**Background**

A finishing contractor smooths the walls of new flats with putty, then sands them by hand. The work is dusty, hard on the shoulders and slow. The contractor wants a mobile robot that drives along a wall, parks, sands the dried putty and collects its own dust. It will run the fleet with its own crews and pay for every repair.

**Goals**

- Sand walls up to 2.9 m high.
- Press the abrasive on the wall with a set force between 25 and 50 N, held within 5 N.
- Work four hours on one charge, at a mean draw of 2.2 kW.
- Drive at 0.4 m/s or more on a clear floor, and shift along a wall without turning round.
- Catch the dust at the wall, filter it to dust class M, and discharge it without anyone opening the filters.
- Let a crew change filters and abrasives on site without removing other units.

**Constraints**

- Ready to travel, it passes a clear doorway 850 mm wide and 2,000 mm high, and fits a lift car 1,100 mm long.
- Mass: 650 kg at most.
- Floors are bare screed, up to 10 mm out of plane under the wheels, with door thresholds 10 mm high.
- It works indoors at 5 to 40 °C, in fine mineral dust.
- Other trades walk through the same rooms. It must not drive into anyone or trap them, and a trapped person must be freed without main power.
- The battery system is 51.2 V nominal, to suit the fleet's chargers.
- Volume: 120 machines a year.
- Cost aim: 45,000 euros for parts and labour per machine.

**Design reasoning**

**What the wall and the doorway ask**

A disc 330 mm across that sands to 2.9 m has its centre at 2,735 mm, yet the machine must pass under 2,000 mm. I size the arm for a 60 N push, a little over the brief. Stretched level, the arm puts about 49 kg at 0.8 m from the shoulder (estimate).

Tipping is no problem if the batteries lie low. About 500 kg on a half track of 304 mm resists with 1,490 N m. If one axle rocks, the support narrows to roughly 0.12 m, or 590 N m, until the axle meets its stop. The arm's overhang past the wheels asks 49 × 9.81 × 0.50 = 240 N m, or 330 N m past the narrower support, and the push 60 × 2.9 = 174 N m.

**Choosing the layout**

| Question | Chosen | Alternative | Why it loses |
|---|---|---|---|
| Height | Two lift stages, 907 and 857 mm | One stage | On the same mast the shoulder stops at 2,026 mm. The disc is 709 mm higher, so √(1,175² − 709²) = 937 mm of the links' length is left for sideways reach, against 1,173 mm |
| Travel | Four Mecanum wheels | Two driven wheels and castors | They must turn to move nearer the wall |
| Arm | Own arm with bought gears and motors | Complete bought arm | A fault may cost a whole arm; here one joint comes off by its radial screws |
| Push | Air cylinder in the head | Force from the arm's joints | Gear friction and the arm's mass act on the wall |

The low box stands in front, the dust tower behind and the cabinet on the operator's side. The mast stands between them.

**Standing on screed**

The deck is 12 mm plate on 80 × 40 × 5 mm tubes. Four rigid wheels would leave one in the air, so the rear pair shares a rocking axle. At ±1.3° over a 608 mm track it takes 13.8 mm.

**Lifting without a whirling screw**

Both stages use the same extrusion, two size 20 rails and a 25 × 5 ball screw. At 180 mm/s the screw turns at 2,160 rpm. Its limit is 15.1×10⁷ × 22.2 / 1,094² = 2,800 rpm. A 20 mm screw, with a root near 17.2 mm, would stop at 2,170 rpm, with next to nothing in hand.

With the arm stretched forward, a rail block sees roughly (470 + 118 × 9.81 × 0.25) / (2 × 0.096) = 4.0 kN, against 17.8 kN.

**Does each axis have the strength?**

Gear efficiency is taken as 0.7 in the arm and 0.9 in the lift. The arm's needs in the first three rows and the lifted masses are estimates, still to be tested.

| Axis | Needs | Has |
|---|---|---|
| J1, J2 | 480, 470 N m | 4.5 × 160 × 0.7 = 504; rated 500, gear 586 |
| J3 | 220 N m | Motor 358, gear 281 |
| J4, J5 | 62, 53 N m | 0.75 × 120 × 0.7 = 63; gear 64 |
| J6 | Disc motor and drag: 2.3 × 9.81 × 0.114 + 3.4 = 6 N m | 63 |
| Mast, carriage | 118 kg: 1,160 N; 840 N | 2π × 1.9 × 0.9 / 0.005 = 2,150 N |
| Wheel on a threshold | 650 / 4 × 9.81 × 0.044 = 70 N m | 60 lasting, 150 peak |
| Disc | 60 × 0.5 × 0.113 = 3.4 N m | 2.4 × 40 / 24 = 4.0 |
| Float | 50 N | 314 mm² × 0.6 MPa = 188 N |
| Auger, gate | Depends on the dust; to be tested | 8, 10 N m |

J1 and J2 need a size 40 strain wave gear, because a size 32 carries only 281 N m. Each joint has a holding brake and two encoder rings, one for the motor and one for the output.

**Keeping dust out of the room**

A brush ring closes the shroud on the wall. Air passes a baffle and two 1.1 m² class M cartridges before it reaches the blowers. Air pulses clean the cartridges, and an auger pushes the dust out past a gate.

At 16 kPa of vacuum, a 2 mm back wall spanning 479 mm would see 0.016 × 479² / 8 / 0.667 = 690 MPa. An upright bulkhead halves the span and brings that to 172 MPa. Soft DC01 can yield at less, so both wide walls are S235, which bears 235 MPa, and are still to be tested. The cartridges leave through a rear door with eight thumb screws.

**Making 120 a year**

The cost aim rules out large moulded covers and die casting. It favours folded sheet, one mast profile used twice, and sand castings.

| Pieces | Material | Process and what it asks |
|---|---|---|
| Deck, axle, brackets, mast foot | Mild steel S235 | Laser-cut plate and sawn tube, welded; fits are cut afterwards |
| Covers of cabinet, low box and tower | Steel DC01, mostly 2 mm; tower's wide walls S235 | Laser-cut and folded; clinch nuts give most threads |
| Masts | Aluminium 6063-T6 | Extruded; rail beds milled in one set-up |
| Sliders, drive blocks, belt case | Aluminium 6061-T6 | Milled |
| Carriage plate | Aluminium 6061-T6 | Laser-cut, ribs welded on, seats then milled |
| Joint housings, elbow | Aluminium A356 | Sand cast round one core; seats machined |
| Rotor shafts, output flanges | Aluminium 7075-T6 | Turned; bearing or centring seats in one chucking |
| Shields, cuffs, arm base | Aluminium 6061-T6 | Turned |
| Shroud | Aluminium 3003-H14 | Spun |
| Spindle, pivot pin | Steel C45 | Turned |
| Caps; seam rings | ABS; PA12 | Moulded with 1.5° draft; printed |

Wheels, gears, motors, rails, screws, batteries, blowers, scanners and controls are bought.

**Cables that follow two lifts**

Power, signals and air climb the tower and reach the carriage through a hanging chain of 85 mm radius. The arm's bus runs inside its hollow joints. The suction hose hangs in its own loop: 1,800 mm are free and full lift takes 1,720 mm.

**Stopping, and freeing someone**

Three safety scanners watch all four sides. The third stands on the low box's lid, at the front corner on the operator's side, 686 mm over the floor. Its lead has a plug, so that the lid still comes off, and the arm controller keeps the arm off it. Contact edges guard the deck, carriage and head. A switch picks the wheels, one lift stage or one arm joint, and a held button releases its brakes. 24 V taken ahead of the main contactors would still need the main batteries, so the release has a small battery of its own in the cabinet, which also feeds the arm controller's logic, as the joints' brakes are released through it. Its 25.6 V × 1.5 Ah = 38 Wh last about 46 minutes at 50 W (estimate). A released lift only sinks, so each lift screw needs a hand crank to raise it, with a ratchet against running back, at 1,160 × 0.005 / (2π × 0.9) = 1.0 N m plus the motor's drag; access has to be worked out.

**Building and servicing**

1. Weld the frame; fit battery box, rear axle and wheels.
2. Fit the cabinet, then the lift, whose modules are built flat.
3. Fit the dust tower, second battery and low box.
4. Build the joints on the bench and join the arm from its base outward.
5. Fit the head, contact edges, chain, cables and jacket.

The main battery slides out at the operator's side. It weighs 46 kg, so the crew needs a lift table.

**Check against the brief**

The model that follows still lacks the lift cranks, the larger second pack, low scanners at both ends and a relief valve for the float; all four hold up its release.

| Target | Verdict |
|---|---|
| 2.9 m walls | Height met: the shoulder rises to 2,673 mm, 62 mm below the highest disc centre. Missed in the last 30 mm or so beside a floor or ceiling, where brush ring and bumper keep the disc away; may the crew sand that strip by hand, we ask the contractor. Reach down to the floor is to be tested |
| 25 to 50 N within 5 N | Range met; accuracy to be tested |
| Four hours at 2.2 kW | Met on paper with new packs only: 175 Ah × 51.2 V / 2.2 kW = 4.07 h, with no reserve for ageing. The second pack must grow to 100 Ah: 200 Ah × 51.2 V / 2.2 kW = 4.65 h, for about 12 kg more; its room in the low box has to be worked out, and packs that have lost 1 − 4 / 4.65 = 14% must be changed |
| 0.4 m/s, shifting along the wall | Shifting met, at 0.1 m/s. The drives reach 0.5 m/s lengthwise, but 0.4 m/s is missed until the low scanners are in |
| Dust class M, discharge with the filters shut | Auger and gate discharge it with the filters shut, their torque to be tested; the cartridges are class M, the whole machine is to be tested |
| Filters and abrasives on site | Met: own filter door; abrasive is stuck on the open pad |
| 850 × 2,000 mm doorway | Chassis met: 752 mm wide, about 1,770 high over the cables; folded arm to be tested |
| 1,100 mm lift car | Chassis met: 942 mm; folded arm to be tested |
| 650 kg | Budget 550 kg; an estimate gives about 586 kg, or 598 kg with the larger pack; to be weighed |
| Floor 10 mm out of plane | Met: 13.8 mm |
| 10 mm thresholds | Peak torque suffices; rollers to be tested |
| 5 to 40 °C, mineral dust | To be tested |
| People nearby, freeing | Missed until the cranks and low scanners are in; then to be tested |
| 51.2 V | Met |
| 120 a year | Processes suit it |
| 45,000 euros | Not costed; folded sheet, the shared mast profile and sand castings serve it, but parts and labour must be priced before release |

These weak spots stay open:

- J4 has 1 N m in hand, J1 about 4%, both on estimated loads. The arm must be weighed, and torque and motor heat under the jacket worked out; if they fall short, the head must get lighter or the joints larger.
- If the air regulator fails, the float's full force asks about 530 N m of J1 (estimate): over its rating, under its 750 N m peak. The float needs a relief valve set just above its working pressure.
- The hose has 80 mm to spare. Its length has to be worked out for every arm pose at full lift.

Without the third scanner nothing would watch the operator's side low down, which I don't accept. From its corner it sees along the cabinet, and misses only a strip beside the contact edge that grows to about 20 mm at the rear. Below 686 mm that edge alone guards this side, hence the 0.1 m/s limit there.

Lengthwise, the scanners look 650 mm over the floor or higher ahead and 352 mm behind, so they miss someone lying down. The contact edge starts 274 mm over the floor, so it can pass over them on any side, and at 0.5 m/s it is too thin to stop in. Both ends need a scanner low enough to see them, at opposite corners so that the two also watch the sides; their places have to be worked out.

design.py (build123d, millimetres) builds the pieces and their assembly, and ends with product, the parts list, where each made piece names the folder of its shop programs. Its other words: bodies: what moves as one, the first standing still; joins: how the copies of a body hold; joints: a tree, each at 0 in the pose drawn; stops: copies that meet at the end of a range; couples: gears, screws, belts and cables; rolls: how it runs on the floor; cables: drawn only; order: each copy with the way it comes from, and how far; show: about six seconds of the product at work; along: threaded on before the wire is fixed; slings: cloth or cord fast to two bodies; yearly: how many are made in a year; spec: the ratings, loads, sizes and flows of such a product; drives: what moves each axis; tools: tool points with their payload. Part 1 of 7:

FILE: design.py
"""Putty sanding robot: Mecanum chassis, two-stage lift, six-axis arm, floating sanding head and dust tower."""

import math
from functools import cache
from types import SimpleNamespace as Sizes

from build123d import *


# ---- Sheet and fasteners; every screw goes in with threadlocker
SHEET = 2  # all covers; their threads are clinch nuts
GAP = 1  # round a door
BOND = 0.04  # play of a bonded seat
SLIP = 0.05  # comes off a spigot
PITCH = {3: 0.5, 4: 0.7, 5: 0.8, 6: 1, 8: 1.25, 10: 1.5}
CLEAR = {3: 3.4, 4: 4.5, 5: 5.5, 6: 6.6, 8: 9, 10: 11}
CAP_HEAD = {3: 5.5, 4: 7, 5: 8.5, 6: 10, 8: 13, 10: 16}
COUNTERBORE = {3: 6.5, 4: 8, 5: 10, 6: 11, 8: 15, 10: 18}
KEY = {3: 2.5, 4: 3, 5: 4, 6: 5, 8: 6, 10: 8}
CLINCH_HOLE, CLINCH_BODY = {3: 4.2, 4: 5.4, 6: 8.7}, {3: (6.3, 1.5), 4: (7.9, 2), 6: (11, 4)}
DOWEL = Sizes(d=8, length=16, tight=7.98, slip=8.02, sunk=10, room=8, slot=11)  # ISO 2338; its two reamed holes, their depths, and a slot's length
SMALL_DOWEL = Sizes(d=4, length=12, tight=3.98, slip=4.02, sunk=6, slot=5)
SUNK = 0.4  # a countersunk head lies so far under the surface
PANEL_THREAD, PANEL_HOLE, PANEL_BARREL, PANEL_DEPTH = 22, 22.5, 16, 42  # IEC 60947-5-1 panel parts
TIGHT = 0.01  # interference at a ball bearing's seat
FLAT = 1  # depth of the flat on a shaft


def span(length, middle=0):
    return (middle - length / 2, middle + length / 2)


def grid(xs, ys):
    return [(x, y) for x in xs for y in ys]


def circle_of(d, count, start=0):
    turns = [math.radians(start + 360 * k / count) for k in range(count)]
    return [(d / 2 * math.cos(a), d / 2 * math.sin(a)) for a in turns]


# ---- Chassis
DECK_L, DECK_W, DECK_T, DECK_R = 910, 720, 12, 50
DECK_TOP = 290
DECK_SPARE_TAPS = grid((190, 375), (345,)) + grid((435,), (255, 295))
DECK_UNDER = DECK_TOP - DECK_T
DECK_WAYS, FRONT_WAY = [(-80, -275), (-215, -275)], (384, 0)  # cable holes
SMALL_WAY, CABLE_WAY, DUCT_WAY, BOX_WAY = 30, 50, 60, 70  # their diameters
SKIRT_T, SKIRT_H, RIM_T = 5, 24, 4
RIM_SIDE_SCREWS, RIM_END_SCREWS = grid((70, 330), (SKIRT_H / 2 - 2,)), grid((-290, -260, -130, 0, 130, 260, 290), (SKIRT_H / 2 - 2,))
EDGE_W, EDGE_H, EDGE_Z, EDGE_SEAM = 12, 24, 274, -198  # contact edge; all else on the chassis stands 7 or more behind its face
SCANNER, SCANNER_PLANE, SCANNER_TAPS, SCANNER_LEAD = (60, 86), 62, circle_of(40, 2, 45), (-46, 18, 20)  # side and height; where its lead turns
REAR_SCANNER = (-428, -276)  # on the deck behind the cabinet
BEAM_W, BEAM_H, BEAM_WALL, BEAM_L, BEAM_Y = 80, 40, 5, 820, 190
CROSS_BEAMS = (-340, -200, 290)
BEAM_UNDER = DECK_UNDER - BEAM_H
WHEEL_D, WHEELBASE, WHEEL_SEAT = 203, 680, 240  # the seat is the bracket's outer face
WHEEL_Z, WHEEL_CHEEK = (10, 118), (194, 6)  # from the seat; diameter and thickness of the side plates
ROLLERS, ROLLER_D, ROLLER_END, ROLLER_L, ROLLER_PIN = 8, 44, 29, 100, 10
COVER_D, COVER_EYE, COVER_SCREWS = 186, 40, circle_of(172, 4, 20)
HUB_CAP, HUB_CAP_SCREWS, WHEEL_NOTCH = (66, 3), circle_of(56, 4, 20), 14
PAD_T, BRACKET_W, BRACKET_L, BRACKET_T, FOOT_T, GUSSET_T = 20, 136, 100, 12, 10, 8
BRACKET_H = BEAM_UNDER - PAD_T - FOOT_T - WHEEL_D / 2
BRACKET_SCREWS = grid(span(96), span(48))
# The rear wheels share a rocking axle, so that all four bear on a floor that is 13 mm out of plane
ROCKER_T, ROCKER_WAIST, ROCKER_SWING, PIVOT_Z = 15, (72, 160), 1.3, 192  # it stops on the long beams
ROCKER_UNDER = BEAM_UNDER - PAD_T
WEB_L, WEB_H, WEB_T, WEBS_APART = 276, 54, 8, 48
PIVOT_BUSH, PIVOT_SLEEVE = Sizes(bore=20, d=23, length=15, flange=30, wall=1.5), (36, 76.5)
HANGER_W, HANGER_EYE, HANGER_T, PIN_HEAD, PIN_SCREWS = 96, 60, 12, (50, 5), circle_of(36, 2)
GEARBOX = Sizes(pilot=90, flange=118, flange_t=8, screws=circle_of(109, 8, 22.5), body=82, length=75, output=63, face=12, taps=circle_of(50, 6))
WHEEL_MOTOR = Sizes(square=60, length=147, flange=8, pilot=50, circle=70, m=5, shaft=14, reach=30, socket=12)
WHEEL_CABLE, MOTOR_TIES, MOTOR_TIE = 8, (50, 85), (4.8, 1.2)  # the ties from the motor's end; their width and thickness
FENDER_R, FENDER_W, FENDER_ARC, FENDER_LIP = 110, 120, 150, 22
FENDER_SCREWS = grid(span(84), (72,))
BATTERY_BOX_X, BATTERY_BOX_W, BATTERY_BOX_H, BATTERY_BOX_Y = 15, 300, 200, (-331, 354)
BATTERY_BOX_SCREWS = grid(span(BATTERY_BOX_W + 28), (*span(36, -BEAM_Y), *span(36, BEAM_Y)))
BATTERY_HINGES, BATTERY_LATCH = grid((-BATTERY_BOX_Y[0] + 2 * GAP,), (-150, -60)), (67, 20)
BATTERY_ROOF_Z, BATTERY_WAY = -6, (-80, -296)  # under the beams
MAIN_BATTERY, SECOND_BATTERY = (248, 630, 185), (310, 480, 145)
MAIN_BATTERY_AT = (-18, BATTERY_BOX_Y[1] - MAIN_BATTERY[1] / 2)  # it slides out beside the latch's keeper
MAIN_LUGS = grid(span(120), (-MAIN_BATTERY[1] / 2 - 10,))  # M6
SECOND_LUGS = grid(span(120), span(SECOND_BATTERY[1] + 20))
BATTERY_GUIDE, BATTERY_LEDGE = (560, 25, 5), (200, 20, 5)  # the main pack lies between two guides, its far end under the ledge

# ---- Doors and fittings; the box's filter fan and the cabinet's lower one blow inward, its upper one outward
DOOR_DEPTH = 25  # from a door's face to its rebate or keeper
SEAL_W, THICK_SEAL, THIN_SEAL, SQUEEZED = 10, 6, 3, 2 / 3  # foam seals, and what a shut door leaves of their thickness
DOOR_TRAY, SEAL_GAP = DOOR_DEPTH - SQUEEZED * THICK_SEAL, SQUEEZED * THIN_SEAL
LONG_HINGE, SHORT_HINGE, LEAF_W, LEAF_T, LEAF_HOLE, KNUCKLE = 70, 44, 18, 2.5, 10, 9
LATCH_POCKET, BUTTON_POCKET, SWITCH_POCKET = (80, 94, 14), (254, 150, 30), (78, 70, 25)
LATCH_OFFSET, LATCH_BARREL, LATCH_TURN, TONGUE_L, TONGUE_T, TONGUE_SQUARE = 22, 13, 90, 54, 4, 8
TONGUE_DEPTH = DOOR_DEPTH + SHEET + 0.3  # the seal takes up this play behind the rebate or keeper
RAMP_L, RAMP_W, RAMP_ANGLE, TONGUE_W = 42, 15, 10, 22  # the ramp on the tongue's leading edge draws the door onto its seal
DOOR_SWINGS = {"cabinet door": 175.9, "near box door": 183, "far box door": 183, "battery door": 119.6}
KEEPER_L, KEEPER_LEGS = 60, (38, 20)
VENT, VENT_CUT = 124, (96, 96)
METER_CUT, METER_FLANGE, METER_SCREWS = (92, 92), (102, 124, 5), grid(span(90), span(112))
POCKET_FRAME, POCKET_SCREWS = (104, 3), circle_of(94, 4)
SPEAKER, SPEAKER_H, SPEAKER_CUT = 78, 12, (56, 56)
LIGHT_BAR, LIGHT_CUT = (236, 24), (200, 16)
TOGGLE_SCREWS, CATCH_SCREWS = grid(span(16), (-24,)), grid(span(16), (-9,))  # from the lid's top
LID_T, LID_LAP, LID_H = 3, 4, 15
ISOLATOR_BLOCK, CLIP_D, CLIP_T, CLIP_HOLE = (68, 46), 8, 1.2, [(11, 0)]

# ---- Cabinet, from its rear near corner on the deck
CABINET_AT, CAB_L, CAB_W, CAB_H = (-395, -356), 375, 215, 1245
CAB_LIP, CAB_BACK_SCREWS = 24, grid((14, CAB_L - 14), range(100, CAB_H, 360))
CAB_FLOOR_T, CAB_BOLTS = 4, grid((60, 250), (45, 150))
DOOR_AT, DOOR_W, DOOR_H = (190, 610), 328, 1162
DOOR_LATCHES, DOOR_PANEL, DOOR_METER = grid((-85,), (-467, 5, 470)), (2, 265), (-71, -180)  # from the door's middle
DOOR_HINGES = grid((DOOR_W / 2 + GAP,), (-522, 4, 530))
DOOR_OPENING = (DOOR_W + 4 * GAP, DOOR_H + 4 * GAP)
REBATE, REBATE_W = (DOOR_OPENING[0] + 2 * SHEET, DOOR_OPENING[1] + 2 * SHEET, DOOR_DEPTH), 18
BUTTONS = grid((-80, 0, 80), (35, -35))
CAB_LIGHT, CAB_VENTS, CAB_ISOLATOR, CAB_SELECTOR, CAB_SOCKET = (198, 1218), grid((88,), (627, 1148)), (69, 920), (69, 852), (82, 425)
CAB_SPARE_SCREWS = grid((68, 147), (1055, 1072)) + grid((43,), (976, 1048))  # they close the threads for a pendant's hooks
CAB_TO_BOX, CAB_TO_MAST, CAB_TO_TOWER, CAB_TO_BLOWERS = (170, 235), (206, 44), (67, 38), (262, 165)  # cable holes
LEAD_WAY, HOSE_WAY = 7, 16  # grommets' holes for 4 and 12 mm
AERIALS, AERIAL_D = [(46, 45), (248, 45), (331, 45), (331, 135)], 78
PANEL_X, PANEL_Z, PANEL_T, PANEL_RAIL = (45, 325), (110, 1160), 4, (20, 8)  # mounting plate
PANEL_Y = CAB_W - SHEET - PANEL_RAIL[1] - PANEL_T
PANEL_SCREWS = grid(span(250), span(1026))
TERMINAL_X, DEVICE_X = 108, -40  # from the plate's middle
COMPUTER, ROUTER, SAFETY_UNIT, CONVERTER = (190, 140, 70), (170, 56, 45), (150, 66, 90), (190, 86, 50)
SERVO_DRIVE, CONTACTOR, SAFETY_RELAY, TERMINALS = (180, 96, 60), (70, 56, 70), (23, 66, 90), (40, 960, 45)
RELEASE_BATTERY, RELEASE_BATTERY_AT = (40, 150, 80), (-6, -484)  # it lies across the plate's foot
CAB_DEVICES = [
    ("Computer", COMPUTER, (DEVICE_X, 410)),
    ("Router", ROUTER, (DEVICE_X, 280)),
    ("Safety controller", SAFETY_UNIT, (DEVICE_X - 22, 188)),
    ("Safety relay", SAFETY_RELAY, (DEVICE_X + 74, 188)),
    ("Release relay", SAFETY_RELAY, (DEVICE_X + 107, 188)),
    ("Converter", CONVERTER, (DEVICE_X, 80)),
    *[("Servo drive", SERVO_DRIVE, (DEVICE_X, y)) for y in (-42, -168, -294)],
    *[("Contactor", CONTACTOR, (x, -420)) for x in span(110, DEVICE_X)],
    ("Terminal rail", TERMINALS, (TERMINAL_X, 0)),
]
HOOD_X, HOOD_W, HOOD_D, HOOD_H, HOOD_NECK, HOOD_BROW = 136, 175, 175, 215, 114, 113
HOOD_FOOT_T, HOOD_SCREWS, HOOD_WAY = 6, grid(span(120), (144,)), (0, 144)
HOOD_WINDOW, WINDOW_SCREWS, HOOD_SPARE_SCREW = (145, 70), grid(span(159), span(80)), [(112, 135)]
LIDAR_Y, LIDAR_SCREWS = 50, grid(span(126), (-32, 42))

# ---- Low box, from its rear near corner on the deck
BOX_AT, BOX_L, BOX_W, BOX_H, BOX_R, BOX_SEAM = (-19, -356), 459, 586, 334, 50, 160
BOX_DOOR_Y = (100, 562)  # hinge lines on the front
BOX_DOOR_Z = (EDGE_Z + EDGE_H + 2 * GAP - DECK_TOP, BOX_SEAM - GAP)  # the doors swing over the contact edge
BOX_DOOR_EDGE, DOOR_RIB = SHEET + SEAL_GAP, 20
SILL_T, BOX_RIM = BOX_DOOR_Z[0] - SEAL_GAP, BOX_H - SHEET - SEAL_GAP  # seals lie on the sills and on the walls' rim
BOX_HINGE_Z, BOX_LATCH = (32, 80, 128), (88, 80)
BOX_SPEAKER, BOX_VENT, BOX_TOGGLES = (172, 272), (322, 254), grid((25, 397), (BOX_H,))
BOX_SCANNER = (400, 36)  # on the lid
BOX_FOOT, BOX_FOOT_L, BOX_FOOT_Y, BOX_FOOT_HOLES = (35, 4), 400, 330, grid((22,), span(300))  # angle
BOX_BOLTS = grid((SHEET + 22, BOX_L - SHEET - 22), span(300, BOX_FOOT_Y))
SHELF_T, SHELF_WAYS, BOX_TO_DUCT = 4, [(42, 110), (FRONT_WAY[0] - BOX_AT[0], FRONT_WAY[1] - BOX_AT[1])], (540, 215)
DUCT_L, DUCT_W = 150, 16
ARM_CONTROLLER, COMPRESSOR = (260, 180, 125), (200, 110, 130)
BOX_DEVICES = [("Arm controller", ARM_CONTROLLER, (250, 165)), ("Servo drive", SERVO_DRIVE, (240, 345)), ("Compressor", COMPRESSOR, (270, 495))]

# ---- Dust tower, from its rear near corner at the hopper's mouth
TOWER_AT, TOWER_D, TOWER_W, TOWER_H, HOPPER = (-428, -138, 560), 200, 483, 1190, 100
TOWER_RIM = TOWER_H - LID_T - 0.8  # the lid's bends lie on it
FILTER_Z, FILTER_T, FILTERS, FILTER_D, FILTER_L = 930, 5, grid((100,), (125, 320)), 140, 450
BULKHEAD_HOLE, BULKHEAD_HOLES, TAB_L, TABS = 120, grid((TOWER_D / 2,), range(125, FILTER_Z, 175)), 30, (55, 195, 335)
FILTER_FLANGE, FILTER_RIM, FILTER_CIRCLE, FILTER_PLEATS = 180, 5, 164, (60, 20)  # 1.1 m2 a cartridge
FILTER_SCREWS = circle_of(FILTER_CIRCLE, 4, 45)
# The cartridges screw into their holders from below, and come out on the dirty side through a door in the back
FILTER_NECK, FILTER_PITCH, FILTER_BORE, FILTER_CAP, FILTER_DROP = (100, 15), 4, 90, 8, 45  # thread Rd 100 x 4
FILTER_DOOR, FILTER_DOOR_AT, FILTER_OPENING = (404, 576, 3), ((FILTERS[0][1] + FILTERS[1][1]) / 2, 640), (150, 520)
FILTER_OPENINGS = [(y - FILTER_DOOR_AT[0], 0) for _, y in FILTERS]
FILTER_DOOR_SCREWS = [place for place in grid((-190, 0, 190), (-274, 0, 274)) if any(place)]
BLOWER_D, BLOWER_SHOULDER, BLOWER_MOTOR, BLOWER_H = 144, 70, 90, 160
CHUTE_LAP = 16
BAFFLE_Y, BAFFLE_L = 400, 480  # it leads the inlet's jet down past the cartridges
# Pulses of compressed air, down each cartridge in turn, drop its cake into the hopper
PULSE_RING_H, BLOW_TURNS, BLOW_PIPE, BLOW_ENDS, NOZZLE_D, ELBOW_REACH = 20, (233, 53), (12, 9), (-10, 102), 6, 110
PULSE_UNIT, PULSE_TANK, PULSE_PORT = (70, 150, 24), 76, (440, 1130)
PULSE_OUTLETS, OUTLET_H, ELBOW_H = [(-56, 60), (56, -60)], 44, 28  # the valves' push-in outlets look up at the lid
TOWER_TERMINALS, TOWER_TERMINALS_AT = (40, 80, 45), (138, 50)  # on the partition
BLOWER_Z = FILTER_Z + FILTER_T + FILTER_RIM + PULSE_RING_H
# A partition keeps the blowers' exhaust, which leaves by slots in the back, from their motors, which the filter fan cools
PARTITION_Y, PARTITION_SCREWS = (3, 424, 448), grid(span(120, TOWER_D / 2), (438,))
AIR_SLOT, AIR_SLOTS = (8, 76), grid(range(40, 400, 16), (984,)) + grid(range(56, 180, 16), (1110,))
SADDLES, SADDLE, SADDLE_SCREWS = [(408, 470), (438, 676), (408, 1100)], (32, 14, 1.5), grid(span(50), (0,))  # they hold the cables on its front
TOWER_INLET, TOWER_BLANK, TOWER_VENT, TOWER_LEAD = (440, 872), (440, 795), (100, 1066), (170, 1160)
TOWER_TOGGLES, TOWER_SPARE_SCREW = grid((24, TOWER_W - 24), (TOWER_H,)), [(352, 146)]
GLAND_BORE, GLAND_ELBOW = 15, (20, 35)  # the elbow's axis from the wall, and its mouth
STATION, STATION_AT, PRESSURE_SWITCH, PRESSURE_SWITCH_AT = (66, 126, 76), (446, 288), (46, 70, 36), (432, 1005)
VACUUM_PORT = (PRESSURE_SWITCH_AT[0], FILTER_Z - 12)
POD_AT, POD_L, POD_W, POD_H, POD_FRONT = (414, 26), 130, 69, 94, 11  # from its lower near corner
POD_SCANNER, POD_SADDLE = (116, 41), (33, 34)  # the lowest saddle sits on the pod's side, out of the chain's lane
AUGER_Z, AUGER_D, AUGER_PITCH, AUGER_L, AUGER_SHAFT, TROUGH_R = -140, 96, 80, 355, 16, 52
AUGER_SCREW, KEY_HOLE = 22, 16  # the set screw from the motor's face, and the hole for its key in the trough's rear flank
STAND_T, STAND_FOOT, STAND_BOLTS, STAND_WAY = 4, 40, grid(span(130), (26,)), (0, -92)
AUGER_MOTOR_SCREWS = grid(span(64), span(64))
SPOUT_L, GATE_D, GATE_T, GATE_PIVOT, GATE_SWING = 100, 160, 4, 125, 66
GATE_SEAL_D, GATE_SEAL_T, FELT_GAP = 124, 3, 2.2  # under gate and collar the felt is squeezed by a quarter
GATE_Z = GATE_T + FELT_GAP
SPOUT_MOUTH = GATE_Z + SPOUT_L
SPOUT_PINS, PIN_HOLE = circle_of(136, 4, 45), 10.5  # four screw heads centre the collar
SPOUT_TOGGLE, TOGGLE_LUG, SPOUT_EAR = 86, 28, 26  # two toggles hold the spout: their seats from its axis, the lugs' width, the ears' length
SPOUT_CATCH = SPOUT_MOUTH - SPOUT_EAR + LID_H
GATE_MOTOR_SCREWS, GATE_SCREWS = grid(span(90), span(44)), circle_of(20, 3, 90)
TIE_Z, TIE_H, TIE_LEGS, TIE_WASHER = 1632, 56, (40, 44), (24, 3)
TIE_SEATS, TIE_SCREWS, TIE_HOLE = (26, 28), grid((0,), span(32)), 12  # under its washer each leg floats 4 each way
TIE_WALL_SCREWS, TIE_MAST_SCREWS = ([(seat, y) for _, y in TIE_SCREWS] for seat in TIE_SEATS)

# ---- Lift module: x from its back, z from its motor end
MAST_W, MAST_D, MAST_L, MAST_BACK, MAST_LIP = 190, 84, 1420, 6, 8
LEDGE, LEDGE_Y, CELL, CELL_Y, CELL_WALL = 16, 38, 48, 76, 4
SHOULDER, BACK_STOCK = 2, 1  # milled off for the seats of the rails and of the drive block
MAST_X, END_T = -216, 12
END_SCREWS, END_TAP, SLIDER_TAP, BLOCK_TAP = grid((LEDGE / 2,), (-68, -44, 44, 68)), 20, 22, 16  # depths of tapped holes
RAIL_Y, RAIL_Z, RAIL_L, RAIL_W, RAIL_H, RAIL_SEAT = 53, 285, 1120, 20, 17.5, 9  # size 20 profile rail
RAIL_HOLES = grid((0,), range(20, RAIL_L, 60))
BLOCK_H, BLOCK_TAPS, BLOCKS = 30, grid(span(32), span(36)), grid(span(2 * RAIL_Y), span(96))
SLIDER_W, SLIDER_L, SLIDER_T, SLIDER_CHANNEL, SLIDER_SEAT = 150, 200, 42, (60, 14.5), 11
SLIDER_FACE = LEDGE + BLOCK_H + SLIDER_T
CARRIAGE_SCREWS = grid((-60, -20, 20, 60), span(160)) + grid(span(120), (0,))
STAGE_SCREWS = grid(span(40), (-80, -52, 52, 80))
SLIDER_DOWELS = grid((0,), (-90, 60))
SCREW_X, SCREW_D, SCREW_LEAD, SCREW_END = 36, 25, 5, 12  # ball screw
SCREW_COLLAR = (20, 2)  # at each end of the thread; it bears on the inner ring only
NUT_D, NUT_L, NUT_FLANGE, NUT_CIRCLE = 40, 41, (62, 48, 10), 51  # DIN 69051-5, form B
NUT_SCREWS = circle_of(NUT_CIRCLE, 4, 45)
HOLDER, HOLDER_SCREWS, HOLDER_SEAT = (49, 59, 50), grid(span(46), (1, 17)), 24
HOLDER_AT = 13  # from the slider's middle: the nut's flange lies between the rail blocks' end caps
HOLDER_HOLES = [(x, y + HOLDER_AT) for x, y in HOLDER_SCREWS]
DRIVE_BLOCK, DRIVE_Z, DRIVE_SCREWS, COUPLING_ROOM = (60, 74, 90), 175, grid(span(56), (30, 60)), 40
THRUST_Z = DRIVE_Z + DRIVE_BLOCK[2]
SCREW_BEARING, BEARING_LIP, LIP_T = (15, 32, 9), 27, 6  # 7002 and 6002
# The tail bearing stands in the drive block's bed, just beyond the nut's travel; the slider passes over it
TAIL_Z, TAIL_BLOCK, TAIL_FOOT, TAIL_FLOAT = 1350, (52, 44, 20), 12, 1
TAIL_SCREWS = grid(span(56), (TAIL_BLOCK[2] / 2,))
RETAINER_T, RETAINER_SCREWS = 8, grid(span(26), span(48))
BUFFER, BUFFERS = (16, 20), grid((56,), span(2 * RAIL_Y))
BUFFER_POST, POST_TAP = 50, 12  # under the carriage's bottom buffers; it leaves the bellows room to close
COUPLING = (34, 15, 51)  # diameter, and both ends from the motor's face
KEY_WAY, KEY_WAYS = 12, grid((0,), (COUPLING[1] + 6, COUPLING[2] - 6))  # for the coupling's key
LIFT_MOTOR = Sizes(square=60, length=156, flange=8, pilot=50, circle=70, m=5, shaft=14, reach=30, socket=12)
MAST_WAY, MAST_WAY_D = (CELL / 2 + 8, DRIVE_Z - LIFT_MOTOR.length + 14), 18  # the motor's cable leaves here
LOOP_CLIPS = [(62, 905), (6, 455)]  # they hold the carriage motor's cable on the fixed mast
SLIDER_ENDS = (THRUST_Z + RETAINER_T + BUFFER[1] + SLIDER_L / 2, MAST_L - BUFFER[1] - SLIDER_L / 2)
CARRIAGE_AT = 646  # along the moving mast
MAST_TOP = 1750
MAST_FOOT, MAST_FOOT_T, MAST_POST, CHEEK_T = (180, 270), 15, (210, 250, 10), 8
MAST_FOOT_BOLTS, POST_SCREWS = grid((8, 80, 152), span(242)), grid(span(114), (45, 105, 165, 225))
MOTOR_WELL = ((3, 70), span(92))  # the motor drops into it to leave its coupling
MAST_FOOT_DOWELS = grid((44,), span(242))  # the foot takes one in a hole and one in a slot
BELLOWS_W, BELLOWS_X = 170, (66.5, 87)
PLEATS = (30, 19, 36)  # above and below the carriage, and in the fixed mast; enough for the whole stroke
WIPER = (6, 4.5)  # a pile strip between the masts
CARRIAGE_W, CARRIAGE_Z, CARRIAGE_T, ARM_Z = 250, (-102, 530), 15, 421  # from the slider's middle
RIB_H, RIB_Z = 45, (-80, CARRIAGE_Z[1] - 5)  # behind both edges
CARRIAGE_BED, CARRIAGE_LAND = 196, 1  # the slider's seat is milled between the ribs
CARRIAGE_SPARE_TAP = [(-60, 185)]
CARRIAGE_EDGE, LEAD_CLIPS = (14, 12), grid((-30, 140, 310), (20,))  # contact edge under the plate, and its lead's clips on the far rib
CHAIN_Y, CHAIN_W, CHAIN_T, CHAIN_R, CHAIN_LINK = 190, 90, 33, 85, 53
CHAIN_LINKS, CHAIN_Z = (12, 5, 8), 1065  # down, round and up again; height of the bend's centre
CHAIN_SCREWS, CHAIN_BRACKET_T = grid(span(44), (0,)), 4
CHAIN_BRACKET_SCREWS = grid((116,), span(40))

# ---- Arm joints: z along the axis toward the output, 0 at the reducer's seat, unless that is sunk to gear_z; the neck points along +x
LARGE = Sizes(
    name="Large", d=156, length=166, cap=14, neck_z=-83, reach=117, wall=5, spigot=144, flange_z=(17, 33), lock_m=5, locks=8, lock_l=16,
    # size 32 hollow strain wave unit
    gear_d=142, gear_t=11, gear_m=5, gear_screws=circle_of(132, 12, 15), gear_l=20, gear_ring=17, body=115, depth=32.5, face=25, bore=36, shaft=44,
    gear_z=0, gear_tap=17, race=(115, 22), skirt=117,
    output=97, output_m=5, output_screws=circle_of(72, 12, 15), output_l=16, dowel=circle_of(72, 1, 90),
    input=54, input_z=-39.5, input_m=4, input_screws=circle_of(45, 6), input_l=12,
    # frameless motor, end shield and brake
    stator=100, stack=(-83, -48), winding=6, air=75, rotor=62, seat=120, web=(-65, -59), shield_z=-91, shield_m=4, brake=30, brake_d=70,
    # at the output: N m and degrees a second
    ratio=160, rated=281, peak=484, speed=100,
)
SMALL = Sizes(
    name="Small", d=110, length=120, cap=30, neck_z=-62, reach=83, wall=5, spigot=98, flange_z=(12, 26), lock_m=4, locks=6, lock_l=12,
    # size 20 hollow strain wave unit
    gear_d=95, gear_t=8, gear_m=3, gear_screws=circle_of(84, 12, 15), gear_l=16, gear_ring=14, body=74, depth=25.5, face=19, bore=21, shaft=26,
    gear_z=0, gear_tap=14, race=(74, 16), skirt=76,
    output=62, output_m=4, output_screws=circle_of(46, 8, 22.5), output_l=12, dowel=circle_of(46, 1, 90),
    input=34, input_z=-31.5, input_m=3, input_screws=circle_of(27.5, 6), input_l=10,
    # frameless motor, end shield and brake
    stator=70, stack=(-58, -38), winding=5, air=51, rotor=40, seat=86, web=(-53, -47), shield_z=-65, shield_m=3, brake=20, brake_d=56,
    # at the output: N m and degrees a second
    ratio=120, rated=63, peak=113, speed=180,
)
# J1 and J2 carry the whole arm. They share barrel, neck, cap and wire tube with the large joint; their reducer sits on a collar
HEAVY = Sizes(**vars(LARGE) | dict(
    name="Shoulder", collar=174, relief=175,
    # size 40 hollow strain wave unit
    gear_d=170, gear_t=10, gear_m=6, gear_screws=circle_of(158, 12, 15), gear_ring=29, body=140, depth=45, bore=46, shaft=59,
    gear_z=-9, gear_tap=15, race=(134, 16),
    output=110, output_m=6, output_screws=circle_of(90, 12, 15), dowel=circle_of(90, 1, 90),
    input=68, input_z=-53, input_screws=circle_of(57, 6),
    # frameless motor, end shield and brake
    stator=115, stack=(-93, -53), air=86, rotor=72, seat=135, web=(-93, -57), shield_z=-101, brake=20, brake_d=86,
    # at the output: N m
    rated=500, peak=750,
))
COLLAR_TAPER, SEAM_SPIGOT = 14, 11  # the collar runs out into the barrel; the shoulder's seam ring reaches to this z, inside the socket
SEAM = 8  # z of the next link's mouth
FELT_T, FELT_Z, SEAM_LIP = 3, 5.5, 1.5  # the seam's felt seal, squeezed by a sixth
GASKET_T, GASKET_SQUEEZED, FLANGE_PILOT = 1, 0.8, 2.5
CAP_WALL, CAP_RIM, CAP_SEAT, CAP_TAP, DRAFT = 2.5, 8, 4, 10, 1.5
ROTOR_BEARING, ROTOR_BORE, WAVE_WASHER = (20, 32, 7), 16, (26.4, 31.6, 0.4, 1.6)  # 6804; the washer is 3 high when free
WIRE_TUBE, TUBE_HEAD, TUBE_BEARING = (15, 12), (18, 3), (15, 24, 5)  # 6802
STEADY_HUB, STEADY_ARM, STEADY_T, STEADY_GAP = 34, 10, 6, 12  # it carries the tube's bearing behind the board
SHIELD_T, SHIELD_BOSS, SHIELD_WAY = 5, 5, 8
BRAKE_DISC, HUB_BORE, ROTOR_FLAT = (38, 11), ROTOR_BEARING[0] + BOND, 9.3  # two flats, from the axis
BRAKE_TAP = 6  # threads in the back of the shoulder's brake
BOARD_D, BOARD_EYE, BOARD_T, BOARD_SCREWS, BOARD_GAP = 90, 17, 1.6, circle_of(78, 3, 60), 16
# Every socket faces the cap, and the leads come round through two notches; the bus has plus, signals and minus, the motor a plug a phase
BUS_IN, BUS_OUT = [(28, -16), (22.5, 2), (28, 16)], [(-32, 14), (-22, 17), (-21, 28)]
MOTOR_PLUGS, BRAKE_PLUG, LAMP_PLUG = grid((-8, 0, 8), (-37,)), (-36, -16), (30, 0)
NOTCH_D, NOTCH_R, NOTCH_TURNS, LEAD_R, MOTOR_LEADS, LAMP_LEAD = 16, 47, (0, 232), 43, 270, 30
ENCODER_D, ENCODER_H, READ_R, READ_GAP = 35, 6, 13.5, 1.4  # a ring lies 0.5 over its read head, which is 0.9 high
BASE_TO_SHOULDER, UPPER_ARM, FOREARM, ELBOW_OFFSET = 177, 607, 568, 175
POSE = (37, 23, 53, -76, -127, 180)
LIMITS = (175, 175, 160, 175, 175, 175)
BASE_D, BASE_FOOT, BASE_EYE, BASE_BOLTS, BASE_DOWELS = 212, 16, 140, circle_of(184, 4, 45), circle_of(184, 2)
BASE_SEAT = BASE_TO_SHOULDER + LARGE.neck_z
BASE_NECK, BASE_FLAT, PLUG_Z = 174, 83, 43
BASE_WELL_D, BASE_WELL, BASE_WELL_BEVEL, BASE_LOCK_L = 14, 11, 1, 12  # wells bring the radial screws' heads close to the flange, so that they work in shear
PLUG_FLANGE, PLUG_SCREWS, PLUG_TAP = (43, 80, 5), grid(span(32), span(70)), 10  # bulkhead housing of size 6B, EN 175301-801
PLUG_CUT, PLUG_CUT_DEPTH = (span(35), span(52), 5), 16  # its cut-out
PLUG_HOOD, PLUG_GLAND = (60, 101), (13, 38, 82)
UPPER_TUBE, FORE_TUBE, CUFF_L, CUFF_LAP = (100, 5, 92), (80, 4, 73), 40, 30  # diameter, wall and bored ends
ELBOW_NECK, ELBOW_MOUTH, ELBOW_L = ELBOW_OFFSET + LARGE.neck_z, 106, 156
TOOL_FACE, TOOL_TAP, TOOL_PILOT, TOOL_SCREWS, TOOL_DOWEL = 46, 15, 31.5, circle_of(50, 4, 45), (25, 0)  # ISO 9409-1-50-4-M6

# ---- Jacket: rows (inner x, z, outer x, z, half width, fullness, depth of the folds), in each link's plane
CLOTH, FOLDS = 1.2, 18
SHOULDER_JACKET = [
    (87.4, 7, -87.4, 7, 87.4, 2, -3), (87.4, 4, -87.4, -4, 87.4, 2, -3), (89, 3, -88, -50, 88, 2.1, 4), (90, 2, -82, -115, 85, 2.2, 5), (92, 2, -80, -174, 82, 2.8, 1),
    (95, 2, -38, -183, 85, 7, 1), (100, 3, 25, -183, 85, 7, 1), (106, 5, 80, -177, 86, 3, 3), (115, 6, 115, -172, 89, 2, 3),
]
UPPER_JACKET = [
    (89, 0, -89, 0, 89, 2, 3), (91, -1, -88, -30, 88, 2, 1), (93, -1, -82, -55, 88, 2.1, 1), (98, -1, -82, -115, 83, 2.3, 6), (106, -1, -80, -174, 83, 2.8, 1),
    (114, -1, -35, -183, 85, 7, 1), (124, -3, 35, -183, 85, 7, 3), (138, -12, 112, -168, 82, 2.2, 6), (172, -32, 172, -134, 51, 2, -9),
    (215, -20, 215, -140, 58, 2, 8), (275, 4, 275, -137, 62, 2, 11), (340, -12, 340, -137, 58, 2, 10), (400, -32, 400, -134, 51, 2, -9),
    (446, -16, 456, -150, 66, 2, 11), (474, -6, 525, -175, 82, 2.4, 8), (488, -2, 585, -183, 85, 7, 2), (497, -1, 645, -183, 85, 7, 1),
    (505, -1, 687, -174, 83, 2.8, 1), (513, 0, 689, -100, 83, 2.3, 6), (523, 3, 689, 3, 82, 2, 6),
]
FORE_JACKET = [
    (83, 5, -82, 5, 82, 2, 6), (88, 14, -82, 65, 82, 2.1, 6), (93, 22, -70, 130, 79, 2.2, 5), (98, 27, -46, 178, 75, 2.4, 1),
    (106, 30, 8, 188, 70, 2.8, 1), (116, 32, 70, 172, 66, 2.4, 5), (150, 34, 150, 150, 56, 2, 10), (215, 38, 215, 160, 58, 2, 13),
    (280, 46, 280, 156, 52, 2, 12), (335, 51, 335, 133, 41, 2, -7), (400, 47, 400, 137, 45, 2, 7), (460, 38, 460, 146, 54, 2, 6), (496, 34, 496, 150, 58, 2, 2),
]
HOSE_D, STRAP_W, STRAP_T, CORD_R, CORD_Z = 44, 9, 1.5, 94.5, 5
HOSE_SAG = 1005  # height of the hose loop's lowest point
CORD_LOOP, CORD_KNOT = 14, -75  # radius of the draw cord's bow, and its place round the shoulder
UPPER_STRAPS, UPPER_STRAP_R, FORE_STRAP, FORE_STRAP_R = (172, 400), 62, 335, 50

# ---- Sanding head: z from the tool flange toward the wall, the motor toward +x
ADAPTER, ADAPTER_T, ADAPTER_R, ADAPTER_PILOT = (120, 170), 10, 30, 4
FLOAT_BODY, FLOAT_SCREWS, FLOAT_RODS, FLOAT_STROKE = (56, 140, 135), [(0, 63), (-18, -63), (18, -63)], grid((0,), span(90)), 30
FLOAT_PLATE, FLOAT_PLATE_SCREWS = (90, 110, 10), grid(span(76), span(86))
CASE_Z, CASE_H, CASE_X, CASE_W, CASE_ROOF, CASE_R, CASE_TAP = 170, 42, (-50, 166), 104, 8, 8, 14
CASE_POCKET = ((-40, 150), 74, 30)  # ends, width, corner radius
CASE_SCREWS, HUB_SCREWS, HUB_DOWELS = grid((156,), span(60)), grid(span(40), span(86)), grid((0,), span(88))
DISC_MOTOR = Sizes(square=80, length=120, flange=10, pilot=70, circle=90, m=5, shaft=19, reach=35, socket=12)
BELT_PITCH, BELT_W, PULLEY_TEETH, BELT_CENTRES, PULLEY_Z = 5, 15, (24, 40), 114.3, 180  # HTD 390-5M
# The motor's plate slides in a step of the case: in to take the belt, out to tension it
MOTOR_PLATE, CASE_STEP, TAKE_UP, SLOT_SCREWS, PULLEY_WAY = (84, 9), (64, 5), (-6, 2), grid(span(52), span(92)), 44
DISC_MOTOR_Z = CASE_Z + CASE_STEP[1] - MOTOR_PLATE[1]
SHROUD_D, SHROUD_H, SHROUD_R, SHROUD_EYE = 350, 76, 8, 44
SHROUD_Z = CASE_Z + CASE_H
SPINDLE_BEARING, SPINDLE_FLAT, HUB_L, HUB_FLANGE = (17, 35, 10), 10, 44, 108  # 6003
SPINDLE_FLANGE, SPINDLE_FACE, SPINDLE_PILOT, PLATE_SCREWS = 56, 286, 20, circle_of(40, 4, 45)
PAD_D, PLATE_T, FOAM_T, ABRASIVE_T, PAD_EYE, PAD_HOLES = 330, 3, 24, 1, 60, circle_of(200, 8)
WALL_Z = SPINDLE_FACE + PLATE_T + FOAM_T + ABRASIVE_T
BRUSH_Z, BUMPER_Z, BUMPER_ARC = 274, (246, 272), 130
STUB_AT, STUB_D, STUB_BORE, STUB_FLANGE, STUB_L, STUB_SCREWS = (30, 128), 38, 33, 64, 44, circle_of(53, 3, 30)
SENSOR_TURNS, SENSOR_R, SENSOR_TILT, SENSOR_SCREWS, RANGE_SENSOR = (-118, -62), 100, 22, grid((52,), span(24)), (50, 44, 22)
SENSOR_BRACKET_T, SENSOR_TAPS, SENSOR_TAP = 4, [(-18, -15), (18, 15)], 6
REGULATOR, JUNCTION, REGULATOR_Z = (50, 50, 34), (110, 60, 28), 60


# ======== Features ========
ADD, CUT, HOME, CENTRE = Mode.ADD, Mode.SUBTRACT, Location(), ((0, 0),)
X, Y, Z = Vector(1, 0, 0), Vector(0, 1, 0), Vector(0, 0, 1)
FLIP = Rot(180, 0, 0)


def at(origin, z, x):
    return Plane(origin, x_dir=x, z_dir=z).location


def top(z):
    return Pos(0, 0, z)


def under(z):
    """A face that looks down; its y runs the other way."""
    return top(z) * FLIP


def near(y):
    """The four upright walls, each seen from outside: x to the right, y up, z toward the viewer."""
    return at((0, y, 0), -Y, X)


def far(y):
    return at((0, y, 0), Y, -X)


def front(x):
    return at((x, 0, 0), X, Y)


def rear(x):
    return at((x, 0, 0), -X, -Y)


def flipped(points):
    """A hole pattern as a face that looks down sees it."""
    return [(x, -y) for x, y in points]


def mirrored(points):
    """A hole pattern as the opposite wall sees it."""
    return [(-x, y) for x, y in points]


def around(centres, points):
    return [(a + x, b + y) for a, b in centres for x, y in points]


def radial(d, z, count):
    """Seats for countersunk screws round a barrel."""
    return [top(z) * Rot(0, 0, (k + 0.5) * 360 / count) * front(d / 2 - SUNK) for k in range(count)]


def outline(points):
    """A sketch through corners (x, y), or (x, y, radius) where they are rounded."""
    with BuildSketch() as shape:
        Polygon(*[p[:2] for p in points], align=None)
        for x, y, radius in (p for p in points if len(p) > 2 and p[2]):
            fillet(shape.vertices().sort_by_distance((x, y, 0))[0], radius)
    return shape.sketch


def rectangle(xs, ys, radius=0):
    return [(xs[0], ys[0], radius), (xs[1], ys[0], radius), (xs[1], ys[1], radius), (xs[0], ys[1], radius)]


def prism(points, z0, z1, mode=ADD, on=HOME):
    extrude(on * top(z0) * outline(points), amount=z1 - z0, dir=Plane(on).z_dir, mode=mode)


def block(xs, ys, zs, mode=ADD, radius=0, on=HOME):
    prism(rectangle(xs, ys, radius), *zs, mode, on)


def disc(d, z0, z1, points=CENTRE, on=HOME, mode=ADD):
    with Locations(*[on * Pos(x, y, (z0 + z1) / 2) for x, y in points]):
        Cylinder(d / 2, abs(z1 - z0), mode=mode)


def bore(d, z0, z1, points=CENTRE, on=HOME):
    disc(d, z0, z1, points, on, CUT)


def pierce(d, on, points=CENTRE, depth=SHEET):
    """Holes into a face; through the sheet, if no depth is given."""
    bore(d, -depth, 0, points, on)


def window(size, on, points=CENTRE, radius=2):
    for x, y in points:
        block(span(size[0], x), span(size[1], y), (-SHEET, 0), CUT, radius, on)


def hexagon(flats, z0, z1, mode=ADD):
    prism(circle_of(flats / math.cos(math.pi / 6), 6), z0, z1, mode)

def countersink(m, seats, depth, sunk=SUNK):
    """Clearance holes for ISO 10642 screws; the cone rises so far above the head."""
    rim, shank = 1.12 * m + sunk, CLEAR[m] / 2
    with Locations(*[seat * top(sunk) for seat in seats]):
        Cone(shank, rim, rim - shank, align=(Align.CENTER, Align.CENTER, Align.MAX), mode=CUT)
        Cylinder(shank, depth, align=(Align.CENTER, Align.CENTER, Align.MAX), mode=CUT)


def tap_under(m, seats, depth):
    with Locations(*seats):
        Cylinder(m / 2, depth, align=(Align.CENTER, Align.CENTER, Align.MAX), mode=CUT)


def chamfered(profile):
    """A half section (diameter, z) with each (diameter, z, chamfer) broken, as (radius, z)."""
    corners, points = [Vector(p[0] / 2, p[1]) for p in profile], []
    for k, (p, corner) in enumerate(zip(profile, corners)):
        sides = (corners[k - 1], corners[(k + 1) % len(corners)])
        points += [corner + (side - corner).normalized() * p[2] for side in sides] if len(p) > 2 else [corner]
    return [(p.X, p.Y) for p in points]


def revolved(points, mode=ADD, on=HOME, angle=360):
    """Corners (radius, z), or (radius, z, fillet), turned about z."""
    revolve(on * near(0) * outline(points), Axis(on.position, Plane(on).z_dir), angle, mode=mode)


def turned(profile, mode=ADD, on=HOME):
    revolved(chamfered(profile), mode, on)


def folded(path, z0, z1, t=SHEET, on=HOME):
    """Sheet on the left of a path. A corner's inside radius is one thickness, or its third number."""
    points = [Vector(p[:2]) for p in path]
    lefts = [Z.cross(b - a).normalized() for a, b in zip(points, points[1:])]
    face, back = [], []
    for k, point in enumerate(points):
        before, after = lefts[max(k - 1, 0)], lefts[min(k, len(lefts) - 1)]
        behind = point + (before + after) * (t / (1 + before.dot(after)))
        inside, turn = path[k][2] if len(path[k]) > 2 else t, before.cross(after).Z
        radii = (0, 0) if abs(turn) < 1e-9 else (inside + t, inside) if turn > 0 else (inside, inside + t)
        face.append((point.X, point.Y, radii[0]))
        back.append((behind.X, behind.Y, radii[1]))
    prism(face + back[::-1], z0, z1, on=on)


def tray(width, height, depth, t=SHEET):
    """A panel under z = 0 with four flanges folded down."""
    for across, along, on in ((width, height, near(0)), (height, width, front(0))):
        half = across / 2
        folded([(half, -depth), (half, 0), (-half, 0), (-half, -depth)], *span(along - 4 * t), t, on)


def ring(outside, inside, height):
    with BuildPart() as part:
        disc(outside, 0, height)
        bore(inside, 0, height)
    return part.part


def plate(points, t, holes=()):
    """A flat piece with holes [(diameter, places), ...]."""
    with BuildPart() as part:
        prism(points, 0, t)
        for d, places in holes:
            bore(d, 0, t, places)
    return part.part


def frame_seal(width, height, z0, z1, strip=SEAL_W):
    block(span(width), span(height), (z0, z1))
    block(span(width - 2 * strip), span(height - 2 * strip), (z0, z1), CUT)


def slot(width, length, z0, z1, middle=(0, 0), mode=CUT):
    """Round ends, along y."""
    with BuildSketch(Plane(Pos(*middle, z0)), mode=Mode.PRIVATE) as shape:
        SlotOverall(length, width, rotation=90)
    extrude(shape.sketch, amount=z1 - z0, dir=Z, mode=mode)


# ======== Standard parts ========
@cache
def make_cap_screw(m, length):
    with BuildPart() as screw:
        turned([(0, -length), (m, -length, 0.1 * m), (m, 0), (CAP_HEAD[m], 0), (CAP_HEAD[m], m, 0.1 * m), (0, m)])
        hexagon(KEY[m], 0.45 * m, m, CUT)
    return screw.part


@cache
def make_button_screw(m, length):
    with BuildPart() as screw:
        turned([(0, -length), (m, -length, 0.1 * m), (m, 0), (1.9 * m, 0), (1.9 * m, 0.1 * m), (1.55 * m, 0.35 * m), (0.85 * m, 0.55 * m), (0, 0.55 * m)])
        hexagon(0.62 * m, 0.2 * m, m, CUT)
    return screw.part


@cache
def make_countersunk_screw(m, length):
    with BuildPart() as screw:
        turned([(0, -length), (m, -length, 0.1 * m), (m, -0.62 * m), (2.24 * m, 0), (0, 0)])
        hexagon(0.62 * m, -0.4 * m, 0, CUT)
    return screw.part


@cache
def make_set_screw(m, length):
    with BuildPart() as screw:
        turned([(0, -length), (m, -length, 0.1 * m), (m, 0), (0, 0)])
        hexagon(0.5 * m, -0.5 * m, 0, CUT)
    return screw.part


@cache
def make_thumb_screw():
    with BuildPart() as screw:
        turned([(0, -12), (6, -12, 0.6), (6, 0), (12, 0), (12, 10), (24, 10, 0.5), (24, 15, 0.5), (0, 15)])
    return screw.part


@cache
def make_clinch_nut(m):
    d, height = CLINCH_BODY[m]
    with BuildPart() as nut:
        turned([(m, -0.9), (CLINCH_HOLE[m], -0.9), (CLINCH_HOLE[m], 0), (d, 0), (d, height), (m, height)])
    return nut.part


@cache
def make_dowel(d, length):
    with BuildPart() as pin:
        turned([(0, 0), (d, 0, 0.1 * d), (d, length, 0.1 * d), (0, length)])
    return pin.part


@cache
def make_grommet(hole, wall):
    eye = {LEAD_WAY: 4, HOSE_WAY: 12}.get(hole, hole - 6)
    lip = 2 * hole - eye
    behind = [(hole - 1, -wall - 1.8), (hole + 1.4, -wall)] if hole == HOSE_WAY else [(lip, -wall - 1.8, 1), (lip, -wall)]  # that size is pushed in from one side
    with BuildPart() as grommet:
        turned([(eye, -wall - 1.8), *behind, (hole, -wall), (hole, 0), (lip, 0), (lip, 1.8, 1), (eye, 1.8)])
    return grommet.part


@cache
def make_cable_clip():
    middle = [(0, CLIP_D / 2 + CLIP_T)]
    with BuildPart() as clip:
        disc(CLIP_D + 2 * CLIP_T, *span(10), middle, near(0))
        block((0, 16), span(10), (0, 2 * CLIP_T))
        bore(CLIP_D, *span(10), middle, near(0))
        bore(CLEAR[4], 0, 2 * CLIP_T, CLIP_HOLE)
    return clip.part


@cache
def make_lead_clip():
    with BuildPart() as clip:
        block(span(16), span(16), (0, 1.5), radius=2)
        block(span(8), span(7), (1.5, 7))
        bore(4, *span(8), [(0, 3.5)], front(0))
        block(span(8), span(3), (3.5, 7), CUT)
    return clip.part


def bearing_ring(size, outer):
    """The row of balls goes with the inner ring and runs in the outer ring's groove"""
    inside, outside, width = size
    split, ball = inside + 0.32 * (outside - inside), (outside - inside) / 10
    with BuildPart() as race:
        add(ring(outside, split + 0.1, width) if outer else ring(split, inside, width))
        with Locations(top(width / 2)):
            Torus(split / 2, ball + 0.05 * outer, mode=CUT if outer else ADD)
    return race.part


def servo_case(s):
    """A square servo motor behind its flange at z = 0; its socket looks along -y."""
    half, relief = s.square / 2, s.circle / math.sqrt(8) - CAP_HEAD[s.m] / 2 - 0.5
    with BuildPart() as case:
        block(span(s.square), span(s.square), (-s.length, 0), radius=4)
        for turn in range(0, 360, 90):
            block((relief, s.square), (relief, s.square), (-s.length, -s.flange), CUT, 4, Rot(0, 0, turn))
        for z in (-s.length + 28, -s.length + 62):  # seams of encoder and brake
            revolved(rectangle((half - 0.5, s.square), (z, z + 1)), CUT)
        block(span(24), (-half - s.socket, -half + 1), (-s.length + 2, -s.length + 26))
        turned([(0, 0), (s.pilot - SLIP, 0), (s.pilot - SLIP, 3, 0.5), (0, 3)])
        bore(CLEAR[s.m], -s.flange, 0, circle_of(s.circle, 4, 45))
        bore(s.shaft + 0.1, -50, 3)
    return case.part


def servo_shaft(s):
    with BuildPart() as shaft:
        turned([(0, -49.9), (s.shaft, -49.9), (s.shaft, s.reach, 0.5), (0, s.reach)])
        block((s.shaft / 2 - FLAT, s.shaft), span(s.shaft), (5, s.reach), CUT)
    return shaft.part


# ======== Chassis ========
@cache
def make_deck():
    stands = [(TOWER_AT[0] + TOWER_D / 2 + x, TOWER_AT[1] + y) for x, reach in STAND_BOLTS for y in (HOPPER - reach, TOWER_W - HOPPER + reach)]
    bolts = around([CABINET_AT], CAB_BOLTS) + around([BOX_AT], BOX_BOLTS) + stands
    battery = around([(BOX_AT[0] + BOX_L / 2, BOX_AT[1] + BOX_W / 2)], SECOND_LUGS)
    holes = [(8, bolts), (10, around([(MAST_X, 0)], MAST_FOOT_BOLTS)), (DOWEL.tight, around([(MAST_X, 0)], MAST_FOOT_DOWELS)),
             (6, battery), (5, DECK_SPARE_TAPS), (CLEAR[3], around([REAR_SCANNER], SCANNER_TAPS)), (CABLE_WAY, DECK_WAYS), (SMALL_WAY, [FRONT_WAY])]
    return plate(rectangle(span(DECK_L), span(DECK_W), DECK_R), DECK_T, holes)


def beam(length, taps=()):
    with BuildPart() as tube:
        block(span(BEAM_W), (0, BEAM_H), span(length), radius=2 * BEAM_WALL, on=front(0))
        block(span(BEAM_W - 2 * BEAM_WALL), (BEAM_WALL, BEAM_H - BEAM_WALL), span(length), CUT, BEAM_WALL, front(0))
        if taps:
            bore(5, 0, BEAM_WALL, taps)
    return tube.part


def beam_taps():
    return [(x + BATTERY_BOX_X, y - BEAM_Y) for x, y in BATTERY_BOX_SCREWS if y > 0]


@cache
def make_long_beam():
    return beam(BEAM_L, beam_taps())


@cache
def make_cross_beam():
    return beam(2 * BEAM_Y - BEAM_W)


def deck_band(out, t, height, hole):
    """Half of a band round the deck, whose outer face stands so far out from the deck's edge."""
    x, y, radius = DECK_L / 2 + out, DECK_W / 2 + out, DECK_R + out - t
    with BuildPart() as band:
        folded([(GAP, -y), (x, -y, radius), (x, y, radius), (GAP, y)], 0, height, t)
        for on, points in band_screws(out):
            pierce(hole, on, points, t)
    return band.part


def band_screws(out):
    return [(near(-DECK_W / 2 - out), RIM_SIDE_SCREWS), (front(DECK_L / 2 + out), RIM_END_SCREWS), (far(DECK_W / 2 + out), mirrored(RIM_SIDE_SCREWS))]


@cache
def make_deck_skirt():
    return deck_band(0, SKIRT_T, SKIRT_H, 5)


@cache
def make_deck_rim():
    return deck_band(RIM_T, RIM_T, SKIRT_H + DECK_T, CLEAR[5])


def contact_edge(seam):
    x, y, start = DECK_L / 2 + RIM_T, DECK_W / 2 + RIM_T, seam + GAP
    with BuildPart() as edge:
        with BuildLine() as path:
            FilletPolyline((start, -y), (x, -y), (x, y), (start, y), radius=DECK_R + RIM_T)
        sweep(front(start) * outline([(-y, 0), (-y, EDGE_H), (-y - EDGE_W, EDGE_H, 10), (-y - EDGE_W, 0, 10)]), path.line)
    return edge.part


@cache
def make_contact_edge():
    return contact_edge(EDGE_SEAM)


@cache
def make_rear_contact_edge():
    return contact_edge(-EDGE_SEAM)


@cache
def make_safety_scanner():
    """It scans 135 degrees to each side of +x."""
    side, height = SCANNER
    shoulder = 2 * SCANNER_PLANE - height
    with BuildPart() as scanner:
        block(span(side), span(side), (0, shoulder), radius=12)
        turned([(0, shoulder), (side - 2, shoulder), (side - 10, height - 6), (side - 6, height - 6), (side - 6, height, 2), (0, height)])
        bore(3, 0, SENSOR_TAP, SCANNER_TAPS)
    return scanner.part


@cache
def make_wheel_pad():
    return plate(rectangle(span(BRACKET_W), span(BRACKET_L), 6), PAD_T, [(8, BRACKET_SCREWS)])


@cache
def make_rocker_plate():
    (waist, length), pad, end = ROCKER_WAIST, BRACKET_W / 2, BEAM_Y + BRACKET_L / 2
    quarter = [(waist / 2, length / 2, 30), (pad, end - BRACKET_L - 10, 20), (pad, end, 6)]
    half = [(x, -y, r) for x, y, r in quarter[::-1]] + quarter
    return plate(half + [(-x, -y, r) for x, y, r in half], ROCKER_T, [(8, around(grid((0,), span(2 * BEAM_Y)), BRACKET_SCREWS))])


@cache
def make_rocker_web():
    """From the pivot."""
    edge, end = ROCKER_UNDER - PIVOT_Z, WEB_L / 2
    belly = [(-end, edge), (-end, edge - 16, 5), (-30, edge - WEB_H, 40), (30, edge - WEB_H, 40), (end, edge - 16, 5), (end, edge)]
    return plate(belly, WEB_T, [(PIVOT_SLEEVE[0] + 0.2, CENTRE)])


@cache
def make_rocker_sleeve():
    (d, length), seat = PIVOT_SLEEVE, PIVOT_BUSH.d
    with BuildPart() as sleeve:
        turned([(seat, -length / 2, 1), (d, -length / 2), (d, length / 2), (seat, length / 2, 1)])
    return sleeve.part


@cache
def make_pivot_bush():
    b = PIVOT_BUSH
    with BuildPart() as bush:
        turned([(b.bore, -b.length), (b.d + 3 * TIGHT, -b.length, 0.5), (b.d + 3 * TIGHT, 0), (b.flange, 0), (b.flange, b.wall), (b.bore, b.wall, 0.8)])
    return bush.part


@cache
def make_axle_hanger():
    """From the pivot up to the deck."""
    side, eye, height = HANGER_W / 2, HANGER_EYE / 2, DECK_UNDER - PIVOT_Z
    return plate([(-side, height), (-eye, -eye, 24), (eye, -eye, 24), (side, height)], HANGER_T, [(PIVOT_BUSH.bore, CENTRE), (5, PIN_SCREWS)])


def pivot_pin_profile():
    (head, t), d, length = PIN_HEAD, PIVOT_BUSH.bore - SLIP, BEAM_W + 2 * HANGER_T + 1
    return [(0, -length), (d, -length, 1), (d, 0), (head, 0), (head, t, 0.5), (0, t)]


@cache
def make_pivot_pin():
    with BuildPart() as pin:
        turned(pivot_pin_profile())
        bore(CLEAR[5], 0, PIN_HEAD[1], PIN_SCREWS)
    return pin.part


@cache
def make_bracket_foot():
    return plate(rectangle(span(BRACKET_W), span(BRACKET_L), 2), FOOT_T, [(CLEAR[8], BRACKET_SCREWS)])


@cache
def make_bracket_plate():
    with BuildPart() as part:
        block(span(BRACKET_W), (0, BRACKET_H), (-BRACKET_T, 0))
        disc(BRACKET_W, -BRACKET_T, 0)
        turned([(0, 0), (GEARBOX.pilot, 0), (GEARBOX.pilot, 0.5 - BRACKET_T), (GEARBOX.pilot + 1, -BRACKET_T), (0, -BRACKET_T)], CUT)
        bore(5, -BRACKET_T, 0, GEARBOX.screws + FENDER_SCREWS)
    return part.part


@cache
def make_bracket_gusset():
    length = BRACKET_L - BRACKET_T
    with BuildPart() as part:
        prism([(0, 0), (0, -72), (12, -72), (length, -16), (length, 0)], *span(GUSSET_T))
        prism([(14, -13, 5), (14, -54, 5), (70, -13, 5)], *span(GUSSET_T), CUT)
    return part.part


@cache
def make_fender():
    half, outer = math.radians(FENDER_ARC / 2), FENDER_R + SHEET
    x, y = outer * math.sin(half) + FENDER_LIP * math.cos(half), outer * math.cos(half) - FENDER_LIP * math.sin(half)
    with BuildPart() as fender:
        folded([(x, y), (0, outer / math.cos(half), FENDER_R), (-x, y)], 0, FENDER_W)
    return fender.part


@cache
def make_fender_cheek():
    with BuildPart() as cheek:
        disc(2 * (FENDER_R + SHEET), 0, SHEET)
        block(span(3 * FENDER_R), (-2 * FENDER_R, 8), (0, SHEET), CUT)
        bore(GEARBOX.flange + 8, 0, SHEET)
        bore(CLEAR[5], 0, SHEET, FENDER_SCREWS)
    return cheek.part


@cache
def make_wheel_cover():
    return plate_disc(COVER_D, SHEET, [(COVER_EYE, CENTRE), (CLEAR[4], COVER_SCREWS), (CLEAR[3], HUB_CAP_SCREWS)])


def plate_disc(d, t, holes):
    with BuildPart() as part:
        disc(d, 0, t)
        for hole, places in holes:
            bore(hole, 0, t, places)
    return part.part


@cache
def make_hub_cap():
    return plate_disc(*HUB_CAP, [(3, HUB_CAP_SCREWS)])


@cache
def make_wheel_gearbox():
    g, back = GEARBOX, -BRACKET_T - GEARBOX.flange_t
    with BuildPart() as case:
        turned([(0, 20 - g.length), (g.body, 20 - g.length, 3), (g.body, back), (g.flange, back, 1), (g.flange, -BRACKET_T), (g.pilot - SLIP, -BRACKET_T), (g.pilot - SLIP, 4, 1), (0, 4)])
        block(span(66), span(66), (-g.length, 20 - g.length), radius=5)
        bore(CLEAR[5], back, -BRACKET_T, g.screws)
        bore(g.output + 0.1, -30, 4)
        bore(WHEEL_MOTOR.pilot, -g.length, 4 - g.length)
        bore(5, -g.length, 12 - g.length, circle_of(WHEEL_MOTOR.circle, 4, 45))
    return case.part


@cache
def make_wheel_output():
    with BuildPart() as flange:
        turned([(0, -29.9), (GEARBOX.output, -29.9), (GEARBOX.output, GEARBOX.face, 0.5), (0, GEARBOX.face)])
        bore(6, 0, GEARBOX.face, GEARBOX.taps)
    return flange.part


@cache
def make_wheel_motor():
    return servo_case(WHEEL_MOTOR)
